**Product:** a bench vise that swivels on its base, with a small anvil, for home and light workshop use.

**Who needs it and why**
- Home mechanics and small repair shops file, saw, drill and bend small steel parts. They want one tool that holds the work at any angle and gives a flat to hammer on.

**Volume and cost**
- 20,000 a year.
- Shelf price about €80; factory cost at most €28.

**Holding work**
- Takes work 130 mm wide and at least 100 mm thick, gripped at least 55 mm deep.
- At least 8 kN of grip from 200 N of hand force, when greased. The grip stays when the hand lets go.
- No end play when the user reverses the handle.
- Gripping faces stand up to rough steel stock and can be replaced by the user with hand tools.

**Swivel**
- Turns all the way round and locks at any angle, by hand and without tools.
- Locked, it resists 300 N pushed sideways on the work.

**Anvil**
- A flat of at least 70 x 70 mm. Light hammer blows peak at about 10 kN.

**Size and mounting**
- Gripping edge no more than 190 mm above the bench, for comfortable filing.
- Footprint inside a 200 mm circle.
- At most 12.5 kg, so that one person can carry and mount it.
- Stands at the edge of a flat wood or steel bench. The user drills the bench and bolts the vise down with M8 bolts on washers or M10 cap screws.

**Environment**
- Unheated garage: damp air, filings and drilling chips. Greased perhaps once a year.
- Can be taken apart for cleaning with ordinary tools.

**Design reasoning**

**What the grip does to the frame**

The work sits above whatever pulls the jaws together, so bending is the main load. I rate the vise at 9 kN to keep some margin over the 8 kN asked.

The heights stack up from the bench: 20 mm for the base, 28 for the foot and floor, 55 for the slide and 65 for the throat. That puts the jaw tops at 168 mm, inside 190. The screw axis falls at 79 mm and the middle of the jaw plates at 158.75, an offset of 80 mm, so 9 kN makes a moment of 718 N m.

I consider two round guide bars with the screw between them. At 8 kN they share 640 N m; at 200 MPa each needs 25 mm of diameter. That means two ground bars and two parallel bores, with the screw open to chips. A cast slide does the same work in one piece, so the cost target picks it. It is an inverted channel that runs in a tunnel through the body and roofs over the screw. Under the throat its section modulus on the tension side is about 20.5 cm³, so the moment gives 35 MPa. Grey iron of 200 to 250 MPa would take that, but not the peaks at the corners. On the edge of the tunnel's mouth I estimate up to 190 MPa, and about 250 at a hard pull of 250 N, which grips with 11.9 kN instead of 9. Grey iron also snaps without warning. So body and front jaw are ductile iron of 500 MPa, which yields only at 320, at a higher price.

The channel is 20 mm wide under the throat, where the corner adds to the bending, and leaves 14 mm of crown. It opens to 27 mm to pass the nut, where the same moment gives about 38 MPa at full opening, and to 36 mm towards the rear end, where the bending falls off.

**Screw and hand force**

I take Tr14 x 3. With the handle slid to one end, its ball is 114 mm from the axis, so 200 N gives 22.9 N m. At a friction of 0.1, thread and shoulder together need 2.13 N mm per newton, so the screw pulls 10.7 kN. The slide takes some of that. At 110 mm open it bears over about 127 mm, and its friction leaves 9.5 kN at the jaws. A Tr16 x 4 screw would leave 8.4 kN, too close to the limit. The lead angle is 4.4 degrees against a friction angle of 5.9, so the grip holds itself.

At the thread root, 10.5 mm across, 10.7 kN is 124 MPa; with torsion it comes to about 155 MPa. A hard pull of 250 N on the handle makes that about 195, which still suits C45. Turning a 285 mm screw with a 25 mm head from bar would send over half the bar into chips. At 20,000 a year I head it from wire, roll the thread, cross-drill it and tap the hole at its far end.

A split pin alone would make the jaw follow the screw outwards, but with end play. I put a spring between the front wall and a washer. Compressed from 25 to 15 mm it pushes about 90 N, which keeps the screw's head seated on the jaw.

Without a stop, the nut would start to lose thread at 123 mm of opening and let go at 155, and work held on the last threads could break loose. So an M5 x 20 set screw goes across the screw's far end and meets the nut at 112.5 mm. With 200 N on the handle there, thread and stop together need 1.99 N mm per newton, so 22.9 N m presses the stop on the nut with 11.5 kN. That is 320 MPa in the screw beside it, close to the limit of C45, and too much for the stop itself. Each end takes half, and the lower one is hollowed by its socket: 5,750 N over 7.3 mm² is about 790 MPa of shear, and on an arm of 1.6 mm it adds some 1,800 MPa of bending, where such hardened steel breaks near 1,450. At 100 N on the handle both halve, which the stop should bear. A hex key takes the stop out for cleaning.

**Anchoring the nut**

A thread cut in the body would lie deep in the tunnel and could not be replaced, so the nut is a separate ductile iron casting on the tunnel floor. Holding 10.7 kN by bolt friction alone would take about 70 kN of preload, far beyond an M10. A 17.9 mm peg in an 18 mm hole takes the pull instead, at 10,700 / (17.9 x 8.4) = 71 MPa. The screw runs 31 mm above the floor and tries to tip the nut forwards; one M10 x 30 bolt in the heel, 44 mm from the front edge, holds it down with about 8.6 kN.

**A swivel that locks from above**

A central bolt would be simplest, but the slide covers it from above and the bench from below. A T-slot in the base needs a core and machining inside the slot. I choose a loose clamp ring under a shoulder in the base. Two M10 lock screws pass through the foot into the ring and squeeze the shoulder between ring and foot. A 1 mm gap stays between those two, so the force really reaches the shoulder.

A hand pushes 150 N at 52 mm on a captive bar: 7.8 N m, or about 3.9 kN a screw. Two friction faces at about 57 mm radius then hold some 133 N m at a friction of 0.15, and 89 N m at 0.1. The brief's 300 N, on work against the front plate at full opening, is 177 mm from the swivel axis and asks for 53 N m.

**Body, anvil and plates**

The body carries the rear jaw, tunnel, anvil and foot in one casting. A shelf runs out in front to carry the slide when it is open. Its tip is cast 1 mm low, so the slide bears near the root. The anvil is 83 x 82 mm and 15.2 mm thick over a tunnel 51.3 mm wide. Taken as a beam built in at the walls, 10 kN gives 10,000 x 51.3 / 8 over 3,200 mm³, or 20 MPa.

The jaw plates are C45 bar, 150 x 18.5 x 10 mm, serrated and hardened to 50 to 55 HRC. Each stands on a ledge, so its two M6 screws only hold it in place.

**Making it at 20,000 a year**

Body, front jaw, base, ring and nut are sand cast, with 1.5 degrees of draft and about 2 mm of stock or more where they are machined. Body and front jaw are cast on their sides, with cores for tunnel, foot and channel. The tunnel is broached and then locates the anvil, the plate seat and the nut's holes. On the slide, only the underside and a raised band at the top are machined as guides; the legs stay as cast. Base and ring are turned. Handle, lower ball and lock screws are cold headed. Paint covers body, front jaw, base and ring outside their working faces, and nickel the headed parts and the lock bars. The spring is coiled from 2 mm wire. Plate screws, nut bolt, end stop, washer and split pin are bought.

**Putting it together**

1. Push the lock bars through their screws and pinch the ends.
2. Pass the nut into the tunnel from behind, drop its peg in and bolt it from below with thread locker. Screw on the rear plate.
3. Lay the base over the ring, set the body on top and fit the lock screws.
4. Screw the front plate on and slide the jaw in, leaving it open. Hold spring and washer in the channel from below and wind the screw, greased but for its last 15 mm, through them into the nut.
5. Compress the spring and fit the split pin. Wind the jaw in until the screw's end shows behind the body, and turn the end stop into it from below with thread locker. Drop the handle through the head and screw on its lower ball with thread locker.

**Checking against the brief**

- Work size: met. The jaws are 150 mm wide, open 110 mm with the nut fully engaged, and grip 65 mm deep, against 130, 100 and 55 asked.
- Grip: met by calculation, 9.5 kN at full opening when greased; about 6.5 kN if the grease is gone. To be confirmed by test. Self-locking: met while friction stays near 0.1.
- End play: missed. The spring takes it out between screw and jaw, but the thread keeps its small clearance in the nut. A second, sprung nut would cure that but adds cost and drag. The model doesn't have one: its spring force and its guide in the tunnel have to be worked out, unless the buyer lets the clearance stay, which I ask.
- Gripping faces: hardened, and two cross-recess screws release each. Wear is to be tested.
- Swivel: turns all round and locks by hand. Holding 53 N m is met on paper, even oily; to be tested.
- Anvil: size met, at least 80 x 80 mm of flat. Blows are to be tested.
- Height 168 mm of 190 and footprint 177 mm of 200: met. Mass: about 11.2 kg of 12.5, met.
- Mounting: met. Three 10.5 mm holes on a 152 mm circle take either screw. As the body turns, the rib under its shelf clears the 10 mm head of an M10 cap screw by only 1.5 mm, so that screw goes in without a washer.
- Damp and chips: paint, plating and the channel's roof serve this; corrosion is to be tested. Cleaning: met, as the jaw winds right out once the screw's end stop is off.
- Cost: not costed. Castings, machining, bought parts and assembly have still to be priced at 20,000 a year against the €28. Grey iron in base and ring, a cast slide and headed screws serve it; ductile iron in body and front jaw works against it.

Some weak spots remain. I estimate stress peaks of 90 to 130 MPa at the corners of the tunnel's mouth, up to 190 on the very edge at full opening, and about 130 in the front throat with work at one end of the jaws. These need a load test, and no pipe belongs on the handle. The swivel will slip under heavy bending. The end stop takes about 100 N on the handle and can break at 200, and then the jaw can run off the nut. So the M5 screw must give way to a stop that bears 11.5 kN and leaves the lead screw more section, such as a collar bolted to its end face. That isn't in the model yet; it has to be worked out, and needs a test too. Until then the handle must not be forced there. The handle's long end sweeps below the bench top, so the bench's edge must lie within 139 mm of the swivel axis. With the jaw swung in over the bench, the handle turns fully only when centred, with less leverage; the last hard pull can still use the long end, above the bench.

The stronger end stop, the costing, the load test and the buyer's answer on the thread's clearance must come before release.

design.py (build123d, millimetres) builds the pieces and their assembly, and ends with product, the parts list, where each made piece names the folder of its shop programs. Its other words: bodies: what moves as one, the first standing still; joins: how the copies of a body hold; joints: a tree, each at 0 in the pose drawn; after: joints that move first; holds_by: the pair that keeps a setting, or hand, or load; stops: copies that meet at the end of a range; couples: gears, screws, belts and cables; springs: their two ends; order: each copy with the way it comes from, and how far; show: about six seconds of the product at work; stands: false if it is held, hung or bolted down; mounted: what a wall, door or bench holds; set: formed after fitting; slack: loose by nature, but captive; yearly: how many are made in a year; spec: the ratings, loads, sizes and flows of such a product; lead: screwed in along its way.

FILE: design.py
"""Swivel bench vise with anvil. Heights count from the bench, and the screw runs along x, away from the user."""
import math
from functools import cache

from build123d import *


# Castings: body, front jaw and nut are parted on their middle plane, where their outlines are given
DRAFT, STOCK, GUIDE_STOCK, CHUCK_LAND = 1.5, 2, 2.5, 6

# Jaws and plates
JAW_W, JAW_TOP, REAR_FACE, OPENING, MAX_OPENING = 150, 168, -67, 15, 110
BEAM_TOP, BEAM_R, BEAM_EDGE = 167.3, 4, 1.5  # the beam that backs each plate
PLATE_T, PLATE_H, PLATE_HOLES, PLATE_HOLE_D = 10, 18.5, (-44.5, 44.5), 6.6
SINK_D, RECESS_D, RECESS_H = 12.6, 13, 3
LEDGE, PLATE_Z = JAW_TOP - PLATE_H, JAW_TOP - PLATE_H / 2
GROOVES, GROOVE_PITCH, GROOVE_ANGLE, GROOVE_DEPTH = 20, 9, 25, 0.7
M6, M6_L, M6_HEAD_D, M6_RIM = 6, 16, 11.3, 0.65  # ISO 7046
M6_SUNK = RECESS_H + (SINK_D - M6_HEAD_D) / 2 - M6_RIM
M6_DRILL, M6_DRILLED, M6_TAPPED = 5, 12.1, 10.5  # the screws enter 1.5 diameters

# Front jaw and its slide, measured from the face of the front plate
SLIDE_BOTTOM, SLIDE_TOP, SLIDE_END, SLIDE_HALF, SCREW_Z = 48, 103, 220, 24, 79
BAND_HALF, BAND_BOTTOM, BAND_START, BAND_EDGE = 25.5, 89.5, 13, 1
NOSE, NOSE_STOCK, NOSE_SEAT_D = -60, 1.9, 26  # spot face under the screw's head
JAW_BEAM_BACK, JAW_BEAM_FRONT, JAW_BEAM_UNDER = -22.5, -4, 135
LIP = (NOSE - NOSE_STOCK, 100.5, 2), (-64.5, 103, 2), (-64.5, 108, 2), (-58, 110.5, 5)  # x, z and radius
JAW_HOOD = (-44.3, 154.5, 56), (-17.5, 167), (-7, 139), (-16, 128, 12), (-16, SLIDE_TOP, 17)  # x, z and radius, down into the throat
JAW_FLARE = (-57, -SLIDE_HALF - 0.2), (-39, -49, 90), (-22, -63.5, 9), (-18, -76)  # x, y and radius
JAW_COVE = (-SLIDE_HALF, 135.5, 22), (-80, 140)  # y, z and radius
FRONT_WALL, SLIDE_PLAY = 12, 0.3
# x and half width: wide round the spring, close to the screw under the throat, clear of the nut, and wider as the bending falls off
CHANNEL = (NOSE + FRONT_WALL, 17, 3), (-24, 17, 3), (-17, 10, 6), (18, 10, 10), (30, 13.5, 10), (85, 13.5), (140, 18)
JAW_HOLLOW, JAW_HOLLOW_HALF = ((-46, SCREW_Z), (-41, 140, 4), (-29, 140, 5), (-34, SCREW_Z)), 11  # in the head
TUNNEL_W, TUNNEL_H = 2 * BAND_HALF + SLIDE_PLAY, SLIDE_TOP - SLIDE_BOTTOM + SLIDE_PLAY

# Body
FOOT_R, FOOT_BOTTOM, FOOT_TOP = 61, 20, 38.5
WALL_HALF, RIB_HALF, ROOF, SHELF_HALF, SHELF_TIP = 32, 38, 113, 25, -108
FRONT_X, FRONT_LEAN, FLANGE_W, BACK_X, BACK_LEAN, RIB_X = -62, 10, 18, 38, 37, 32
ANVIL_FRONT, ANVIL_BACK, ANVIL_HALF, ANVIL_UNDER, ANVIL_TOP = 12, 95, 41, 107, 118.5
WEB_X, WEB_POINT, WEB_RIB, HEEL_X, SHELF_CHIN = 42, 58, 14, 48, 33  # the pocket between the ribs; where the wall runs into the foot; the underside of the shelf's tip
BODY_BEAM_FRONT, BODY_BEAM_BACK, BODY_BEAM_UNDER, THROAT_TOP = -63, -44.5, 136, 126
BODY_HOOD = (-60, 139), (-49, 167), (-21, 152.5, 80), (8, ROOF)  # x, z and radius
BODY_FLARE = (-60, -73), (-28, -55, 120), (7, -WALL_HALF - 0.2)  # x, y and radius
BODY_COVE = (-WALL_HALF, 137, 22), (-80, 141)  # y, z and radius
SHELF_TOP = (SHELF_TIP, SLIDE_BOTTOM - 1), (-88, SLIDE_BOTTOM - 1, 10), (-76, SLIDE_BOTTOM + STOCK, 10)  # the tip is cast low, so that the slide bears near the root
KEEL, KEEL_HALF = ((-98, 36), (-74, FOOT_BOTTOM + 1.5, 20), (-50, FOOT_BOTTOM + 1.5), (-50, 36)), 16  # the rib under the shelf
HOOD_HOLLOW, HOOD_HOLLOW_HALF = ((-31, SLIDE_TOP - 5), (-31, 150, 6), (-3, 113, 10), (-3, SLIDE_TOP - 5)), 20
HOLLOW_TOP, SPIGOT_H, TUNNEL_R = 31, 2.5, 1.5  # under the foot, whose spigot turns in the base; the tunnel's corners

# Lead screw and what sits on it, measured from its shoulder
SCREW_D, LEAD, SHANK_L, THREAD_START, SHANK_HOLE_D = 14, 3, 250, 56, 15  # ISO 2904 Tr14 x 3, rolled and tapped, and so drawn plain
SCREW_BLANK_D, PLAIN_L, NUT_BORE_D = SCREW_D - 0.65 * LEAD, 48, SCREW_D - LEAD
SPRING_D, SPRING_WIRE, SPRING_L, SPRING_FREE = 20, 2, 15, 25
WASHER_BORE, WASHER_D, WASHER_T = 15, 28, 2.5  # ISO 7089
PIN_HOLE_D, PIN_D, PIN_EYE, PIN_TAIL = 4, 3.6, 7.1, 11  # ISO 1234
PIN_X = FRONT_WALL + SPRING_L + WASHER_T + PIN_D / 2
STOP_X, STOP_D, STOP_PITCH, STOP_L, STOP_KEY, STOP_SOCKET = 242, 5, 0.8, 20, 2.5, 3  # ISO 4026 M5, across the screw's end: it meets the nut before the thread runs out

# Main nut: its peg passes the screw's pull to the tunnel's floor, and the bolt holds its heel down
NUT_X, NUT_L, NUT_D, NUT_SINK_D, NUT_FOOT_L, NUT_FOOT_W, NUT_FOOT_H = -32, 32, 23, 15, 56, 22, 17
PEG_X, PEG_HOLE_D, PEG_D, PEG_L = -16, 18, 17.9, 9
BOLT_X, BOLT_SEAT, BOLT_SEAT_D = 12, 34, 25
BOLT_L, BOLT_FLATS, BOLT_HEAD_H = 30, 16, 6.4  # ISO 4017 M10
M10, M10_PITCH, M10_DRILL, M10_HOLE_D = 10, 1.5, 8.5, 11

# Screw head and handle
HEAD_D, HEAD_L, HANDLE_X, HANDLE_HOLE_D = 25, 35, -22, 11.5
HANDLE_D, BALL_D, BALL_SPAN = 11.1, 20, 135
STUD_D, STUD_PITCH, STUD_L, STUD_NECK_D = 8, 1.25, 9.5, 7.2  # M8 into the lower ball
BALL_DRILL, BALL_DRILLED, BALL_TAPPED, BALL_SINK = 6.8, 13.5, 11.5, 9.7
BALL_FLAT = math.sqrt(BALL_D**2 - HANDLE_D**2) / 2
ROD_END = BALL_SPAN / 2 - BALL_FLAT
BALL_REST = HEAD_D / 2 + math.sqrt(BALL_D**2 - HANDLE_HOLE_D**2) / 2

# Swivel base and clamp ring
BASE_R, SKIRT_R, RIM_H, BASE_TURN = 69, 67, 10, -31
LUG_CIRCLE_R, LUG_R, LUG_W, LUG_POINT, LUG_ANGLES, BENCH_HOLE_D = 76, 12, 38, 106, (90, 180, 270), 10.5  # for M8 bolts on washers, or M10 cap screws
OPENING_R, RECESS_R, SHOULDER, CHAMFER = 54, 59, 12, 0.6
RING_R, RING_BORE_R, RING_BOTTOM, RING_TOP, RING_PLAY, BOSS_R = 57.5, 46, 1.5, FOOT_BOTTOM - SPIGOT_H - 1, 0.2, 11
SPIGOT_R = OPENING_R - RING_PLAY  # of foot and ring

# Swivel locks
LOCK_Y, LOCK_SEAT, LOCK_SEAT_D = 44, 35.5, 16  # spot faces in the drafted foot
LOCK_HEAD_D, LOCK_HEAD_H, LOCK_L, LOCK_THREAD_L, LOCK_NECK_D = 15, 18.5, 34, 24, 9
BAR_D, BAR_L, BAR_HOLE_D, BAR_Z, BAR_TURN = 6.35, 67, 8, 10.5, 2  # cold-drawn wire, not annealed
PINCH_L, PINCH_ROOT_W, PINCH_W, PINCH_T, PINCH_ROLL = 6, 7, 9.5, 2.4, 35  # the flats keep the bar captive, and sink into the head to pass the body's wall
BAR_OUT = 24.5  # from the lock's axis to the bar's middle, when a pinched end meets the hole

ON_END = (Align.CENTER, Align.CENTER, Align.MIN)


def tan(degrees):
    return math.tan(math.radians(degrees))


def outline(*corners, on=Plane.XZ):
    """A sketch through corners (u, v) or (u, v, radius)."""
    with BuildSketch(on) as sketch:
        Polygon(*(c[:2] for c in corners), align=None)
        for u, v, *radius in corners:
            if radius:
                fillet(sketch.vertices().sort_by_distance((u, v))[0], radius[0])
    return sketch.sketch


def draw(half, *corners, edge=0, on=Plane.XZ, angle=DRAFT, mode=Mode.ADD):
    """Adds a side outline, drawn with draft from the parting to the near side, where its edge is rounded."""
    with BuildPart() as drawn:
        extrude(outline(*corners, on=on), half)
        draft(drawn.faces().sort_by(Axis.Y)[1:-1], on, angle)
        if edge:
            fillet(drawn.faces().sort_by(Axis.Y)[0 if angle > 0 else -1].edges(), edge)
    add(drawn.part, mode=mode)


def trim(on, *corners):
    """Cuts an outline right through."""
    extrude(outline(*corners, on=on), 300, both=True, mode=Mode.SUBTRACT)


def blend(builder, radius, *points):
    """Rounds the edges that lie nearest to these points."""
    fillet([builder.edges().sort_by_distance(p)[0] for p in points], radius)


def front(z, behind=0):
    return FRONT_X + behind + (z - FOOT_TOP) * tan(FRONT_LEAN), z


def back(z, ahead=0):
    return BACK_X - ahead + (z - FOOT_TOP) * tan(BACK_LEAN), z


@cache
def body_casting():
    wall, rib, under, sunk, top, tail = -WALL_HALF, -RIB_HALF, FOOT_BOTTOM - SPIGOT_H - 3.5, FOOT_BOTTOM + 5, ANVIL_TOP + 3, ANVIL_BACK - 2
    with BuildPart() as body:
        # tunnel and hood, which flares out to the beam
        draw(JAW_W / 2 - 5, front(sunk), (*front(THROAT_TOP), 14), *BODY_HOOD, (tail, ROOF), (tail, ANVIL_UNDER),
             (*back(ANVIL_UNDER), 3), (*back(FOOT_TOP), 2.5), (HEEL_X, FOOT_TOP), (HEEL_X, sunk))
        trim(Plane.XY, *BODY_FLARE, (BODY_FLARE[-1][0], -80), (BODY_FLARE[0][0], -80))
        draw(JAW_W / 2, (BODY_BEAM_FRONT, BODY_BEAM_UNDER), (BODY_BEAM_FRONT, BEAM_TOP), (BODY_BEAM_BACK, BEAM_TOP, BEAM_R), (BODY_BEAM_BACK, BODY_BEAM_UNDER), edge=BEAM_EDGE)
        trim(Plane.YZ, (wall, 0), *BODY_COVE, (-80, 0))
        with BuildPart() as flange:  # round the tunnel's mouth
            draw(RIB_HALF, front(sunk), front(ROOF + 4), front(ROOF + 4, FLANGE_W), front(sunk, FLANGE_W))
            trim(Plane.YZ, (wall + 1, ROOF + 5), (wall - 0.3, ROOF - 1, 10), (rib, ROOF - 7, 5), (rib, 0), (-50, 0), (-50, ROOF + 5))
            blend(flange, 2, (-56, rib, 65), (-39, rib, 70))
        # upright and slanted rib, anvil, shelf and foot
        draw(RIB_HALF, (RIB_X, FOOT_TOP - 3.5), (RIB_X, ROOF - 1), back(ROOF - 1), back(FOOT_TOP - 3.5))
        draw(wall - rib, (WEB_X, WEB_POINT, 3), (WEB_X, ROOF - 3), back(ROOF - 3, WEB_RIB), edge=2, on=Plane.XZ.offset(WALL_HALF), angle=-10, mode=Mode.SUBTRACT)
        draw(ANVIL_HALF, (ANVIL_FRONT, ANVIL_UNDER), (ANVIL_FRONT, top), (ANVIL_BACK, top), (ANVIL_BACK, ANVIL_UNDER), edge=1)
        with BuildPart() as shelf:
            draw(SHELF_HALF, (SHELF_TIP, SHELF_CHIN, 12), *SHELF_TOP, (FRONT_X + 7, SLIDE_BOTTOM + STOCK), (FRONT_X + 7, sunk))
            blend(shelf, 3, (-65, -SHELF_HALF, SLIDE_BOTTOM + STOCK))
        with BuildPart():
            draw(FOOT_R + 1, (-70, under), (-70, FOOT_TOP), (70, FOOT_TOP), (70, under))
            Cylinder(FOOT_R, 100, mode=Mode.INTERSECT)
        blend(body, 1.5, (-17, -48, 144), (-3, -33.5, 127), (-28, -55, 139))  # edges of the hood
        blend(body, 3, (-39, wall, 75), (0, wall, FOOT_TOP), (RIB_X, wall, 73))  # round the side panel
        blend(body, 8, (-61, -SHELF_HALF, 40))  # root of the shelf
        for radius, point in ((3, (-47, -66, 151)), (3, (-57, -22, 137)), (1.5, (-48, -33, 126)),  # beam and throat
                              (1.5, (RIB_X, rib, 73)), (1.5, (63, rib, 73)), (1.5, (63, rib, 87)),  # ribs
                              (2, (ANVIL_FRONT, -15, ROOF)), (2, (8, -15, ROOF)), (2, (-85, -SHELF_HALF, 30)), (1, (0, -FOOT_R, FOOT_TOP))):
            blend(body, radius, point)
        draw(KEEL_HALF, *KEEL)
        blend(body, 3, (-75, -KEEL_HALF, 28.5))
        mirror(about=Plane.XZ)
    return body.part


def bossed_room(top, bottom, boss, lean):
    """The round room in foot and clamp ring, between the bosses of the two lock screws."""
    with BuildSketch(Plane.XY.offset(top)) as room:
        Circle(RING_BORE_R)
        with Locations((0, -LOCK_Y), (0, LOCK_Y)):
            Circle(boss, mode=Mode.SUBTRACT)
        fillet(room.vertices().filter_by(lambda v: abs(v.Y) > 20), 6)
    walls = extrude(room.sketch, bottom - top, mode=Mode.PRIVATE).solid()
    return walls.draft(walls.faces().sort_by(Axis.Z)[1:-1], Plane.XY.offset(top), lean)


def foot_hollow(depth):
    with BuildPart() as room:
        add(bossed_room(HOLLOW_TOP, HOLLOW_TOP - depth, BOSS_R + 2, DRAFT))
        fillet(room.faces().sort_by(Axis.Z)[-1].edges(), 3)
    return room.part


def hollow(half, corners):
    """A cored room in a jaw's head, which keeps its walls even."""
    with BuildPart() as room:
        draw(half, *corners, edge=3)
        mirror(about=Plane.XZ)
    return room.part


def plate_seat(face, way):
    """Cuts the rebate for a plate whose face is at x = face, and its two tapped holes."""
    seat = face + way * PLATE_T
    trim(Plane.XZ, (face, LEDGE), (seat, LEDGE), (seat, JAW_TOP + 1), (face, JAW_TOP + 1))
    for y in PLATE_HOLES:
        tapped(Plane((seat, y, PLATE_Z), z_dir=(way, 0, 0)), M6, M6_TAPPED, M6_DRILL, M6_DRILLED)


def tapped(mouth, d, depth, drill, drilled):
    """Cuts a blind tapped hole, with the drill's point, along the plane's normal."""
    section = outline((0, 0), (d / 2, 0), (d / 2, depth), (drill / 2, depth), (drill / 2, drilled), (0, drilled + drill / 2 / tan(59)))
    add(mouth * revolve(section, Axis.Z, mode=Mode.PRIVATE), mode=Mode.SUBTRACT)


def make_body():
    with BuildPart() as body:
        add(body_casting())
        add([foot_hollow(22), hollow(HOOD_HOLLOW_HALF, HOOD_HOLLOW)], mode=Mode.SUBTRACT)
        revolve(outline((0, 0), (70, 0), (70, FOOT_BOTTOM), (SPIGOT_R, FOOT_BOTTOM), (SPIGOT_R, FOOT_BOTTOM - SPIGOT_H), (0, FOOT_BOTTOM - SPIGOT_H)), Axis.Z, mode=Mode.SUBTRACT)
        trim(Plane.XZ, (ANVIL_FRONT - 1, ANVIL_TOP), (ANVIL_BACK + 1, ANVIL_TOP), (ANVIL_BACK + 1, 130), (ANVIL_FRONT - 1, 130))
        with BuildSketch(Plane.YZ), Locations((0, SLIDE_BOTTOM + TUNNEL_H / 2)):
            RectangleRounded(TUNNEL_W, TUNNEL_H, TUNNEL_R)
        extrude(amount=150, both=True, mode=Mode.SUBTRACT)
        plate_seat(REAR_FACE, 1)
        with Locations((0, -LOCK_Y, LOCK_SEAT), (0, LOCK_Y, LOCK_SEAT)):
            Cylinder(M10_HOLE_D / 2, 40, mode=Mode.SUBTRACT)
            Cylinder(LOCK_SEAT_D / 2, 5, align=ON_END, mode=Mode.SUBTRACT)
        with Locations(Plane((BOLT_X, 0, BOLT_SEAT), z_dir=(0, 0, -1))):
            Cylinder(M10_HOLE_D / 2, 30, mode=Mode.SUBTRACT)
            Cylinder(BOLT_SEAT_D / 2, 5, align=ON_END, mode=Mode.SUBTRACT)
        with Locations((PEG_X, 0, SLIDE_BOTTOM)):
            Cylinder(PEG_HOLE_D / 2, 40, mode=Mode.SUBTRACT)
    return body.part


@cache
def jaw_casting():
    side, under, top = -SLIDE_HALF, SLIDE_BOTTOM - GUIDE_STOCK, SLIDE_TOP + GUIDE_STOCK
    cove = (side, 0), *JAW_COVE, (-80, 0)
    with BuildPart() as jaw:
        # nose with its lip, hood, throat and slide; the hood flares out to the beam
        draw(JAW_W / 2 - 3, (NOSE - NOSE_STOCK, under), *LIP, *JAW_HOOD, (SLIDE_END, SLIDE_TOP), (SLIDE_END, under))
        trim(Plane.XY, *JAW_FLARE, (NOSE - 10, JAW_FLARE[-1][1]), (NOSE - 10, JAW_FLARE[0][1]))
        trim(Plane.YZ, *cove)
        blend(jaw, 1.5, (-39, -48, 150), (-53, -26, 123), (-37, -50, 138))
        with BuildPart():
            draw(JAW_W / 2, (JAW_BEAM_BACK, JAW_BEAM_UNDER), (JAW_BEAM_BACK, BEAM_TOP, BEAM_R), (JAW_BEAM_FRONT, BEAM_TOP), (JAW_BEAM_FRONT, JAW_BEAM_UNDER), edge=BEAM_EDGE)
            trim(Plane.YZ, *cove)
        draw(BAND_HALF + STOCK, (BAND_START, BAND_BOTTOM), (BAND_START, top), (SLIDE_END, top), (SLIDE_END, BAND_BOTTOM))  # guide band
        blend(jaw, 2, (110, side, BAND_BOTTOM))
        blend(jaw, 3, (-10, -15, 135))
        mirror(about=Plane.XZ)
    return jaw.part


def channel(end, bottom):
    """The room in the slide: an arch over the screw, open below and at the rear."""
    half = outline((NOSE + FRONT_WALL, 0), *CHANNEL, (end, CHANNEL[-1][1]), (end, 0), on=Plane.XY.offset(SCREW_Z))
    with BuildPart() as room:
        revolve(half, Axis((0, 0, SCREW_Z), (1, 0, 0)), 90)
        extrude(half, SCREW_Z - bottom, dir=(0, 0, -1))
        mirror(about=Plane.XZ)
        add(hollow(JAW_HOLLOW_HALF, JAW_HOLLOW))
    return room.part


def make_front_jaw():
    with BuildPart() as jaw:
        add(jaw_casting())
        add(channel(SLIDE_END + 1, 40), mode=Mode.SUBTRACT)
        split(bisect_by=Plane.XY.offset(SLIDE_BOTTOM))
        with BuildSketch(Plane.YZ.offset(BAND_START - 5)) as guide, Locations((0, SLIDE_TOP)):  # machined top and sides of the guide band
            Rectangle(2 * BAND_HALF + 10, 30)
            Rectangle(2 * BAND_HALF, 30, align=(Align.CENTER, Align.MAX), mode=Mode.SUBTRACT)
            chamfer(guide.vertices().group_by(Axis.Y)[1], BAND_EDGE)
        extrude(amount=SLIDE_END, mode=Mode.SUBTRACT)
        plate_seat(0, -1)
        with Locations(Plane((NOSE, 0, SCREW_Z), z_dir=(-1, 0, 0))):
            Cylinder(SHANK_HOLE_D / 2, 30, mode=Mode.SUBTRACT)
            Cylinder(NOSE_SEAT_D / 2, 5, align=ON_END, mode=Mode.SUBTRACT)
    return jaw.part


def make_jaw_plate():
    """The face lies on z = 0, and the length along x."""
    with BuildPart() as plate:
        Box(JAW_W, PLATE_H, PLATE_T, align=(Align.CENTER, Align.CENTER, Align.MAX))
        for angle in (GROOVE_ANGLE, -GROOVE_ANGLE):
            with GridLocations(GROOVE_PITCH, 0, GROOVES, 1):
                with Locations(Rot(0, 0, angle) * Rot(45, 0, 0)):
                    Box(50, GROOVE_DEPTH * math.sqrt(2), GROOVE_DEPTH * math.sqrt(2), mode=Mode.SUBTRACT)
        with Locations(*((x, 0) for x in PLATE_HOLES)):
            Hole(RECESS_D / 2, RECESS_H)
            with Locations((0, 0, -RECESS_H)):
                CounterSinkHole(PLATE_HOLE_D / 2, SINK_D / 2, PLATE_T, 90)
    return plate.part


def make_plate_screw():
    cone = M6_RIM + (M6_HEAD_D - M6) / 2
    with BuildPart() as screw:
        revolve(outline((0, 0), (M6_HEAD_D / 2, 0), (M6_HEAD_D / 2, -M6_RIM), (M6 / 2, -cone), (M6 / 2, 0.6 - M6_L), (M6 / 2 - 0.6, -M6_L), (0, -M6_L)), Axis.Z)
        for side in (Plane.XZ, Plane.YZ):  # cross recess
            extrude(outline((-3.4, 0), (3.4, 0), (1, -3.5), (-1, -3.5), on=side), 0.6, both=True, mode=Mode.SUBTRACT)
    return screw.part


def make_lead_screw():
    """The shoulder lies on z = 0, and the shank points to +z."""
    r, blank = SCREW_D / 2, SCREW_BLANK_D / 2
    with BuildPart() as screw:
        revolve(outline((0, -HEAD_L), (HEAD_D / 2, -HEAD_L, 0.8), (HEAD_D / 2, 0, 0.5), (r, 0, 0.5), (r, PLAIN_L), (blank, PLAIN_L + LEAD), (blank, THREAD_START),
                        (r, THREAD_START), (r, SHANK_L), (0, SHANK_L)), Axis.Z)
        with Locations((0, 0, HANDLE_X)):
            Cylinder(HANDLE_HOLE_D / 2, 40, rotation=(0, 90, 0), mode=Mode.SUBTRACT)
        with Locations((0, 0, PIN_X)):
            Cylinder(PIN_HOLE_D / 2, 40, rotation=(0, 90, 0), mode=Mode.SUBTRACT)
        with Locations((0, 0, STOP_X)):
            Cylinder(STOP_D / 2, 40, rotation=(0, 90, 0), mode=Mode.SUBTRACT)
    return screw.part


@cache
def nut_casting():
    axis = SCREW_Z - SLIDE_BOTTOM
    with BuildPart() as nut:
        draw(NUT_D / 2 + 1, (0, axis - 14), (0, axis + 14), (NUT_L, axis + 14), (NUT_L, axis - 14))
        with Locations((0, 0, axis)):
            Cylinder(NUT_D / 2, 100, rotation=(0, 90, 0), mode=Mode.INTERSECT)
        draw(NUT_FOOT_W / 2, (0, -STOCK), (0, axis), (NUT_L, axis), (NUT_L, NUT_FOOT_H, 3), (NUT_FOOT_L, NUT_FOOT_H, 3), (NUT_FOOT_L, -STOCK))
        peg, tip = PEG_X - NUT_X, -PEG_L - STOCK
        draw(NUT_FOOT_W / 2, (peg - NUT_FOOT_W / 2, 0), (peg - NUT_FOOT_W / 2, tip, 2), (peg + NUT_FOOT_W / 2, tip, 2), (peg + NUT_FOOT_W / 2, 0))  # stock for the peg
        mirror(about=Plane.XZ)
    return nut.part


def make_main_nut():
    with BuildPart() as nut:
        add(nut_casting())
        split(bisect_by=Plane.XY)
        with Locations((PEG_X - NUT_X, 0, -PEG_L)):
            Cylinder(PEG_D / 2, PEG_L, align=ON_END)
        chamfer(nut.edges().sort_by(Axis.Z)[0], CHAMFER)
        with Locations(Plane((0, 0, SCREW_Z - SLIDE_BOTTOM), (0, 0, 1), (1, 0, 0))):
            Cylinder(SCREW_D / 2, 100, mode=Mode.SUBTRACT)
            with Locations(Pos(), Pos(0, 0, NUT_L) * Rot(180, 0, 0)):
                Cone(NUT_SINK_D / 2, 0, NUT_SINK_D / 2, align=ON_END, mode=Mode.SUBTRACT)
        with Locations((BOLT_X - NUT_X, 0, 0)):
            Cylinder(M10 / 2, 2 * NUT_FOOT_H + 2, mode=Mode.SUBTRACT)
    return nut.part


def make_nut_bolt():
    with BuildPart() as bolt:
        with BuildSketch():
            RegularPolygon(BOLT_FLATS / 2, 6, major_radius=False)
        extrude(amount=BOLT_HEAD_H)
        Cylinder(M10 / 2, BOLT_L, align=(Align.CENTER, Align.CENTER, Align.MAX))
        chamfer(bolt.edges().sort_by(Axis.Z)[0], 0.6)
    return bolt.part


def tube(bore, outside, length):
    with BuildPart() as ring:
        Cylinder(outside / 2, length, align=ON_END)
        Hole(bore / 2)
    return ring.part


def make_spring():
    return tube(SPRING_D - 2 * SPRING_WIRE, SPRING_D, SPRING_L)


def make_washer():
    return tube(WASHER_BORE, WASHER_D, WASHER_T)


def make_split_pin():
    """The legs run down from the eye's foot at z = 0 and are bent back behind the shank; both are of one length"""
    r = PIN_D / 2
    with BuildPart() as pin:
        with BuildSketch():
            Circle(r)
            split(bisect_by=Plane.YZ)
        with BuildLine(Plane.XZ):
            FilletPolyline((0, 2), (0, -SCREW_D - 3), (PIN_TAIL, -SCREW_D - 2), radius=2.8)
        sweep()
        mirror(about=Plane.YZ)
        with BuildSketch(Plane.XY.offset(4.2)) as wire:
            with Locations((PIN_EYE / 2 - r, 0)):
                Circle(r)
            split(bisect_by=Plane.YZ.offset(PIN_EYE / 2 - r))
        revolve(axis=Axis((0, 0, 4.2), (0, 1, 0)))
    return pin.part


def make_end_stop():
    """A set screw, centred on the lead screw's axis, with its socket at the lower end."""
    with BuildPart() as stop:
        Cylinder(STOP_D / 2, STOP_L)
        chamfer(stop.edges().filter_by(GeomType.CIRCLE), 0.6)
        with BuildSketch(Plane.XY.offset(-STOP_L / 2)):
            RegularPolygon(STOP_KEY / 2, 6, major_radius=False)
        extrude(amount=STOP_SOCKET, mode=Mode.SUBTRACT)
    return stop.part


def make_handle():
    """The upper ball is headed on the rod; the lower one is screwed on once the rod is through the screw's head."""
    neck, tip = -ROD_END - STUD_PITCH, -ROD_END - STUD_L
    with BuildPart() as rod:
        revolve(outline((0, BALL_SPAN / 2), (HANDLE_D / 2, BALL_SPAN / 2), (HANDLE_D / 2, -ROD_END), (STUD_NECK_D / 2, -ROD_END), (STUD_NECK_D / 2, neck),
                        (STUD_D / 2, neck), (STUD_D / 2, tip), (0, tip)), Axis.Z)
        with Locations((0, 0, BALL_SPAN / 2)):
            Sphere(BALL_D / 2)
    return rod.part


def make_handle_ball():
    mouth = Plane.XY.offset(-BALL_FLAT)
    with BuildPart() as ball:
        Sphere(BALL_D / 2)
        split(bisect_by=mouth)
        tapped(mouth, STUD_D, BALL_TAPPED, BALL_DRILL, BALL_DRILLED)
        with Locations(mouth):
            Cone(BALL_SINK / 2, 0, BALL_SINK / 2, align=ON_END, mode=Mode.SUBTRACT)
    return ball.part


@cache
def base_casting():
    with BuildPart() as base:
        with BuildSketch(Plane.XY.offset(RIM_H)) as rim:
            Circle(BASE_R)
            for angle in LUG_ANGLES:
                with Locations(Rot(0, 0, angle)):
                    add(outline((BASE_R - 6, -LUG_W / 2), (LUG_POINT, 0, LUG_R), (BASE_R - 6, LUG_W / 2), on=Plane.XY))
            fillet(rim.vertices().filter_by(lambda v: abs(math.hypot(v.X, v.Y) - BASE_R) < 0.01 and v.X < BASE_R - 1), 12)
        extrude(amount=-RIM_H - STOCK, taper=DRAFT)
        revolve(outline((0, 0), (BASE_R - 0.5, 0), (BASE_R - 0.5, RIM_H), (SKIRT_R, RIM_H, 2), (FOOT_R - 0.5, FOOT_BOTTOM),
                        (FOOT_R - 0.7, FOOT_BOTTOM + CHUCK_LAND), (0, FOOT_BOTTOM + CHUCK_LAND)), Axis.Z)  # skirt, and a land to chuck that is turned off
    return base.part


def make_swivel_base():
    with BuildPart() as base:
        add(base_casting())
        split(bisect_by=Plane.XY)
        split(bisect_by=Plane.XY.offset(FOOT_BOTTOM), keep=Keep.BOTTOM)
        revolve(outline((0, 0), (RECESS_R, 0), (RECESS_R, SHOULDER), (OPENING_R + CHAMFER, SHOULDER), (OPENING_R, SHOULDER + CHAMFER),
                        (OPENING_R, FOOT_BOTTOM - CHAMFER), (OPENING_R + CHAMFER, FOOT_BOTTOM), (0, FOOT_BOTTOM)), Axis.Z, mode=Mode.SUBTRACT)
        with Locations(*(Rot(0, 0, a) * Pos(LUG_CIRCLE_R, 0) for a in LUG_ANGLES)):
            Cylinder(BENCH_HOLE_D / 2, 50, mode=Mode.SUBTRACT)
    return base.part


@cache
def ring_casting():
    spigot, top = SPIGOT_R + STOCK, RING_TOP + STOCK
    with BuildPart() as ring:
        revolve(outline((0, RING_BOTTOM), (RING_R, RING_BOTTOM), (RING_R - 0.4, SHOULDER + STOCK), (spigot, SHOULDER + STOCK + 1.5), (spigot - 0.2, top), (0, top)), Axis.Z)
        add(bossed_room(top, RING_BOTTOM, BOSS_R, -DRAFT), mode=Mode.SUBTRACT)
    return ring.part


def make_clamp_ring():
    with BuildPart() as ring:
        add(ring_casting())
        revolve(outline((0, RING_TOP), (SPIGOT_R - CHAMFER, RING_TOP), (SPIGOT_R, RING_TOP - CHAMFER), (SPIGOT_R, SHOULDER), (70, SHOULDER), (70, 30), (0, 30)), Axis.Z, mode=Mode.SUBTRACT)
        with Locations((0, -LOCK_Y), (0, LOCK_Y)):
            Cylinder(M10 / 2, 50, mode=Mode.SUBTRACT)
    return ring.part


def make_lock_screw():
    neck = LOCK_THREAD_L - LOCK_L
    with BuildPart() as screw:
        revolve(outline((0, LOCK_HEAD_H), (LOCK_HEAD_D / 2, LOCK_HEAD_H, 1), (LOCK_HEAD_D / 2, 0, 0.4), (LOCK_NECK_D / 2, 0, 0.5), (LOCK_NECK_D / 2, neck),
                        (M10 / 2, neck), (M10 / 2, -LOCK_L), (0, -LOCK_L)), Axis.Z)
        with Locations((0, 0, BAR_Z)):
            Cylinder(BAR_HOLE_D / 2, 30, rotation=(0, 90, 0), mode=Mode.SUBTRACT)
    return screw.part


def make_lock_bar():
    plain = BAR_L / 2 - PINCH_L
    with BuildPart() as bar:
        with BuildSketch(Plane.YZ.offset(plain)):
            Circle(BAR_D / 2)
        with BuildSketch(Plane.YZ.offset(plain + 2.5)):
            Ellipse(PINCH_ROOT_W / 2, BAR_D / 2)
        with BuildSketch(Plane.YZ.offset(BAR_L / 2)):
            Ellipse(PINCH_W / 2, PINCH_T / 2)
        loft(ruled=True)
        mirror(about=Plane.YZ)
        Cylinder(BAR_D / 2, 2 * plain, rotation=(0, 90, 0))
    return bar.part


FRONT_FACE = REAR_FACE - OPENING
SHOULDER_X = FRONT_FACE + NOSE
BENCH = BALL_SPAN + BALL_D / 2 - BALL_REST - SCREW_Z  # the handle hangs this far down past the bench's edge

if __name__ == "__main__":
    plate, plate_screw, lock, bar = make_jaw_plate(), make_plate_screw(), make_lock_screw(), make_lock_bar()
    bench = Pos(0, 0, BENCH)
    on_plates = [bench * Plane((x, 0, PLATE_Z), (0, 1, 0), (way, 0, 0)).location for x, way in ((REAR_FACE, -1), (FRONT_FACE, 1))]
    on_screw = bench * Plane((SHOULDER_X, 0, SCREW_Z), (0, 0, 1), (1, 0, 0)).location
    on_handle = bench * Pos(SHOULDER_X + HANDLE_X, 0, SCREW_Z + BALL_REST - BALL_SPAN / 2)
    on_locks = [bench * Pos(0, side * LOCK_Y, LOCK_SEAT) * Rot(0, 0, -side * BAR_TURN) for side in (-1, 1)]
    assembly = Compound(children=[
        bench * Rot(0, 0, BASE_TURN) * make_swivel_base(),  # Swivel base-1
        bench * make_clamp_ring(),  # Clamp ring-1
        bench * make_body(),  # Body-1
        bench * Pos(NUT_X, 0, SLIDE_BOTTOM) * make_main_nut(),  # Main nut-1
        bench * Pos(BOLT_X, 0, BOLT_SEAT) * Rot(180, 0, 0) * make_nut_bolt(),  # Nut bolt-1
        bench * Pos(FRONT_FACE, 0, 0) * make_front_jaw(),  # Front jaw-1
        *[place * plate for place in on_plates],  # Jaw plate
        *[place * Pos(x, 0, -M6_SUNK) * plate_screw for place in on_plates for x in PLATE_HOLES],  # Plate screw
        on_screw * make_lead_screw(),  # Lead screw-1
        on_screw * Pos(0, 0, FRONT_WALL) * make_spring(),  # Spring-1
        on_screw * Pos(0, 0, FRONT_WALL + SPRING_L) * make_washer(),  # Washer-1
        bench * Pos(SHOULDER_X + PIN_X, 0, SCREW_Z - SCREW_D / 2) * Rot(180, 0, 90) * make_split_pin(),  # Split pin-1
        bench * Pos(SHOULDER_X + STOP_X, 0, SCREW_Z) * make_end_stop(),  # End stop-1
        on_handle * make_handle(),  # Handle-1
        on_handle * Rot(180, 0, 0) * Pos(0, 0, BALL_SPAN / 2) * make_handle_ball(),  # Handle ball-1
        *[place * lock for place in on_locks],  # Lock screw
        *[place * Pos(BAR_OUT, 0, BAR_Z) * Rot(PINCH_ROLL, 0, 0) * bar for place in on_locks],  # Lock bar
    ])

BLUE, PLATED = "#3a5696 paint", "nickel"
UP, DOWN, FORWARD = [0, 0, 1], [0, 0, -1], [-1, 0, 0]
AXIS_Z = BENCH + SCREW_Z
GRIP = 9000  # rated newtons, reached with under 200 on the handle when the screw is greased
TURN = 360 / LEAD  # degrees of the screw to a millimetre
RUN_OUT = SHOULDER_X + STOP_X - STOP_D / 2 - NUT_X - NUT_L  # until the end stop meets the nut
HANDLE_RUN = BALL_SPAN - 2 * BALL_REST
LOCKS = {"near": (1, -1), "far": (2, 1)}  # copy and side
ALONG_BAR = {name: [math.cos(math.radians(BAR_TURN)), -side * math.sin(math.radians(BAR_TURN)), 0] for name, (n, side) in LOCKS.items()}
SWING = {"near": 183.9 - BAR_TURN, "far": 182 + BAR_TURN}  # until the bar meets the body, and is slid through for the next half turn
SLACK = {"near bar": -2 * BAR_OUT, "near lock": 90, "far lock": 90}
RING_DROP = M10_PITCH / 4


def thread(male, d, pitch, start, end):
    return {"male": male, "d": d, "pitch": pitch, "from": start, "to": end}


product = {
    "name": "Swivel bench vise with anvil, 150 mm",
    "yearly": 20000,
    "pieces": {
        # the anvil, the guides and the swivel faces are masked and stay bare
        "Body": {"folder": "body", "material": "ductile iron", "finish": BLUE},
        "Front jaw": {"folder": "front_jaw", "material": "ductile iron", "finish": BLUE},
        "Swivel base": {"folder": "swivel_base", "material": "cast iron", "finish": BLUE},
        "Clamp ring": {"folder": "clamp_ring", "material": "cast iron", "finish": BLUE,
                       "threads": [thread(False, M10, M10_PITCH, [0, y, RING_TOP], [0, y, RING_BOTTOM]) for y in (-LOCK_Y, LOCK_Y)]},
        "Main nut": {"folder": "main_nut", "material": "ductile iron", "finish": "cast iron",
                     "threads": [thread(False, SCREW_D, LEAD, [0, 0, SCREW_Z - SLIDE_BOTTOM], [NUT_L, 0, SCREW_Z - SLIDE_BOTTOM])]},
        "Jaw plate": {"folder": "jaw_plate", "material": "steel C45", "finish": "steel"},
        "Lead screw": {"folder": "lead_screw", "material": "steel C45", "finish": PLATED,
                       "threads": [thread(True, SCREW_D, LEAD, [0, 0, SHANK_L], [0, 0, THREAD_START])]},
        "Handle": {"folder": "handle", "material": "cold-heading steel C10C", "finish": PLATED,
                   "threads": [thread(True, STUD_D, STUD_PITCH, [0, 0, -ROD_END - STUD_L], [0, 0, -ROD_END - STUD_PITCH])]},
        "Handle ball": {"folder": "handle_ball", "material": "cold-heading steel C10C", "finish": PLATED,
                        "threads": [thread(False, STUD_D, STUD_PITCH, [0, 0, -BALL_FLAT], [0, 0, BALL_TAPPED - BALL_FLAT])]},
        "Lock screw": {"folder": "lock_screw", "material": "cold-heading steel C10C", "finish": PLATED,
                       "threads": [thread(True, M10, M10_PITCH, [0, 0, -LOCK_L], [0, 0, LOCK_THREAD_L - LOCK_L])]},
        "Lock bar": {"folder": "lock_bar", "material": "bolt steel 23MnB4", "finish": PLATED, "set": True},
        "Spring": {"folder": "spring", "material": "spring steel", "finish": "blackened steel"},
        "Plate screw": {"bought": f"countersunk screw ISO7046 M6x{M6_L}, cross recess", "material": "steel", "finish": "zinc steel", "grams": 4,
                        "threads": [thread(True, M6, 1, [0, 0, -3.3], [0, 0, -M6_L])]},
        "Nut bolt": {"bought": f"ISO4017 M{M10}x{BOLT_L}"},
        "Washer": {"bought": "ISO7089 M14"},
        "End stop": {"bought": f"set screw ISO4026 M{STOP_D}x{STOP_L}, hexagon socket", "material": "steel", "finish": "blackened steel", "grams": 2.3,
                     "threads": [thread(True, STOP_D, STOP_PITCH, [0, 0, STOP_L / 2], [0, 0, -STOP_L / 2])]},
        "Split pin": {"bought": "opened split pin ISO1234 4 x 25, in 14 mm pin, zinc-plated steel", "material": "mild steel", "finish": "zinc steel", "grams": 2.9, "set": True},
    },
    "bodies": {
        "base": ["Swivel base-1"],
        "ring": ["Clamp ring-1"],
        "body": ["Body-1", "Main nut-1", "Nut bolt-1", "Jaw plate-1", "Plate screw-1", "Plate screw-2"],
        "jaw": ["Front jaw-1", "Jaw plate-2", "Plate screw-3", "Plate screw-4"],
        "screw": ["Lead screw-1", "Spring-1", "Washer-1", "Split pin-1", "End stop-1"],
        "handle": ["Handle-1", "Handle ball-1"],
        **{f"{name} lock": [f"Lock screw-{n}"] for name, (n, side) in LOCKS.items()},
        **{f"{name} bar": [f"Lock bar-{n}"] for name, (n, side) in LOCKS.items()},
    },
    # thread locker, where a hand turns or a hammer shakes what is screwed on
    "joins": [["Nut bolt-1", "Main nut-1", "glue"], ["Handle ball-1", "Handle-1", "glue"], ["End stop-1", "Lead screw-1", "glue"]],
    "joints": [
        {"name": "swivel", "type": "hinge", "on": "base", "moves": "body", "at": [0, 0, BENCH + FOOT_BOTTOM], "axis": UP,
         "after": {**SLACK, "slack": RING_DROP}, "holds_by": ["Body-1", "Swivel base-1"]},
        # as the locks are eased the ring sinks from the base's shoulder, and their heads stay on the foot
        {"name": "slack", "type": "slide", "on": "body", "moves": "ring", "at": [0, 0, BENCH + SHOULDER], "axis": DOWN, "range": [0, RING_DROP], "after": SLACK},
        # the end stop ends the travel; once it is taken off, the screw runs out of the nut, and the jaw comes out for cleaning
        {"name": "jaw", "type": "slide", "on": "body", "moves": "jaw", "at": [0, 0, AXIS_Z], "axis": FORWARD,
         "range": [-OPENING, RUN_OUT]},
        # the spring presses the head on the jaw; under load the thread also locks itself in the nut
        {"name": "screw", "type": "hinge", "on": "jaw", "moves": "screw", "at": [SHOULDER_X, 0, AXIS_Z], "axis": FORWARD,
         "range": [-OPENING * TURN, RUN_OUT * TURN], "holds_by": ["Lead screw-1", "Front jaw-1"]},
        {"name": "handle", "type": "slide", "on": "screw", "moves": "handle", "at": [SHOULDER_X + HANDLE_X, 0, AXIS_Z], "axis": UP,
         "range": [0, HANDLE_RUN], "holds_by": "hand"},
        # the range is one swing of the bar; swing by swing the screws come right out
        *[{"name": f"{name} lock", "type": "screw", "on": "ring", "moves": f"{name} lock", "at": [0, side * LOCK_Y, BENCH + LOCK_SEAT], "axis": UP, "pitch": M10_PITCH,
           "range": [0, SWING[name]], "after": {"near bar": -2 * BAR_OUT} if name == "near" else {}} for name, (n, side) in LOCKS.items()],
        *[{"name": f"{name} bar", "type": "slide", "on": f"{name} lock", "moves": f"{name} bar", "at": [0, side * LOCK_Y, BENCH + LOCK_SEAT + BAR_Z], "axis": ALONG_BAR[name],
           "range": [-2 * BAR_OUT, 0], "holds_by": "hand"} for name, (n, side) in LOCKS.items()],
    ],
    "couples": [{"follows": "jaw", "drive": "screw", "ratio": 1 / TURN, "between": ["Main nut-1", "Lead screw-1"]}],
    "stops": [
        {"joint": "jaw", "at": -OPENING, "between": ["Jaw plate-2", "Jaw plate-1"]},
        {"joint": "jaw", "at": RUN_OUT, "between": ["End stop-1", "Main nut-1"]},
        {"joint": "slack", "at": 0, "between": ["Clamp ring-1", "Swivel base-1"]},
        {"joint": "slack", "at": RING_DROP, "between": ["Lock screw-1", "Body-1"]},
        {"joint": "handle", "at": 0, "between": ["Handle-1", "Lead screw-1"]},
        {"joint": "handle", "at": HANDLE_RUN, "between": ["Handle ball-1", "Lead screw-1"]},
        *[{"joint": f"{name} lock", "at": 0, "between": [f"Lock screw-{n}", "Body-1"]} for name, (n, side) in LOCKS.items()],
        *[{"joint": f"{name} lock", "at": SWING[name], "between": [f"Lock bar-{n}", "Body-1"]} for name, (n, side) in LOCKS.items()],
        *[{"joint": f"{name} bar", "at": at, "between": [f"Lock bar-{n}", f"Lock screw-{n}"]} for name, (n, side) in LOCKS.items() for at in (0, -2 * BAR_OUT)],
    ],
    "springs": [{"copy": "Spring-1", "from": ["jaw", [SHOULDER_X + FRONT_WALL, 0, AXIS_Z]], "to": ["screw", [SHOULDER_X + FRONT_WALL + SPRING_L, 0, AXIS_Z]]}],
    "order": [
        {"put": ["Clamp ring-1"]},
        {"put": ["Swivel base-1"], "from": UP, "travel": 30},
        {"group": "body", "steps": [
            {"put": ["Body-1"]},
            {"put": ["Main nut-1"], "path": [[0, 0, PEG_L + 1], [140, 0, 0]]},
            {"put": ["Nut bolt-1"], "from": DOWN, "travel": 50},
            {"put": ["Jaw plate-1"], "from": FORWARD, "travel": 20},
            {"put": ["Plate screw-1", "Plate screw-2"], "from": FORWARD, "travel": 25}]},
        {"put": ["@body"], "from": UP, "travel": 30},
        *[step for name, (n, side) in LOCKS.items() for step in (
            {"group": f"{name} lock", "steps": [{"put": [f"Lock screw-{n}"]}, {"put": [f"Lock bar-{n}"], "from": [-v for v in ALONG_BAR[name]], "travel": BAR_L}]},
            {"put": [f"@{name} lock"], "path": [[0, 0, 40], [0, side * 50, 0]]})],  # screwed in by half turns
        {"group": "jaw", "steps": [
            {"put": ["Front jaw-1"]},
            {"put": ["Jaw plate-2"], "from": [1, 0, 0], "travel": 20},
            {"put": ["Plate screw-3", "Plate screw-4"], "from": [1, 0, 0], "travel": 25}]},
        {"put": ["@jaw"], "from": FORWARD, "travel": 260},
        {"put": ["Spring-1"], "from": DOWN, "travel": 60},
        {"put": ["Washer-1"], "from": DOWN, "travel": 60},
        {"put": ["Lead screw-1"], "from": FORWARD, "travel": SHANK_L + 8, "lead": LEAD, "at": [SHOULDER_X, 0, AXIS_Z]},  # thread, shoulder and slide are greased
        {"put": ["Split pin-1"], "from": DOWN, "travel": 60},
        {"put": ["End stop-1"], "from": DOWN, "travel": 60},
        {"put": ["Handle-1"], "from": UP, "travel": BALL_SPAN + 5},
        {"put": ["Handle ball-1"], "from": DOWN, "travel": 20},
    ],
    "show": [
        {"move": {"screw": 50 * TURN}, "seconds": 2.2},
        {"move": {"near bar": -2 * BAR_OUT}, "seconds": 0.3},
        {"move": {"near lock": 90, "far lock": 90, "slack": RING_DROP}, "seconds": 0.4},
        {"move": {"swivel": BASE_TURN}, "seconds": 0.8},
        {"move": {"near lock": 0, "far lock": 0, "slack": 0}, "seconds": 0.4},
        {"move": {"screw": -OPENING * TURN}, "seconds": 2.4},
    ],
    "stands": False, "mounted": ["Swivel base-1"],
    "spec": {
        "size": [315, 155, 213], "grams": 11200, "mates": [["Swivel base-1", f"PCD {2 * LUG_CIRCLE_R}"]],
        "work": [{"drive": "screw", "by": "arm", "out": "jaw", "travel": MAX_OPENING, "newtons": GRIP}],
        # a hand's full force on the handle and on a lock bar, the rated grip, and a blow of a light hammer on the anvil
        "loads": [{"joint": "screw", "newton_metres": 29}, {"on": "Handle ball-1", "newtons": 250, "way": [0, 1, 0]},
                  {"on": "Lock bar-1", "newtons": 150, "way": [0, -1, 0], "at": [BAR_OUT + BAR_L / 2 - PINCH_L, -LOCK_Y, BENCH + LOCK_SEAT + BAR_Z]},
                  {"on": "Jaw plate-1", "newtons": GRIP, "way": [1, 0, 0]}, {"on": "Jaw plate-2", "newtons": GRIP, "way": FORWARD},
                  {"on": "Body-1", "newtons": 10000, "way": DOWN, "at": [(ANVIL_FRONT + ANVIL_BACK) / 2, 0, BENCH + ANVIL_TOP]}],
    },
}
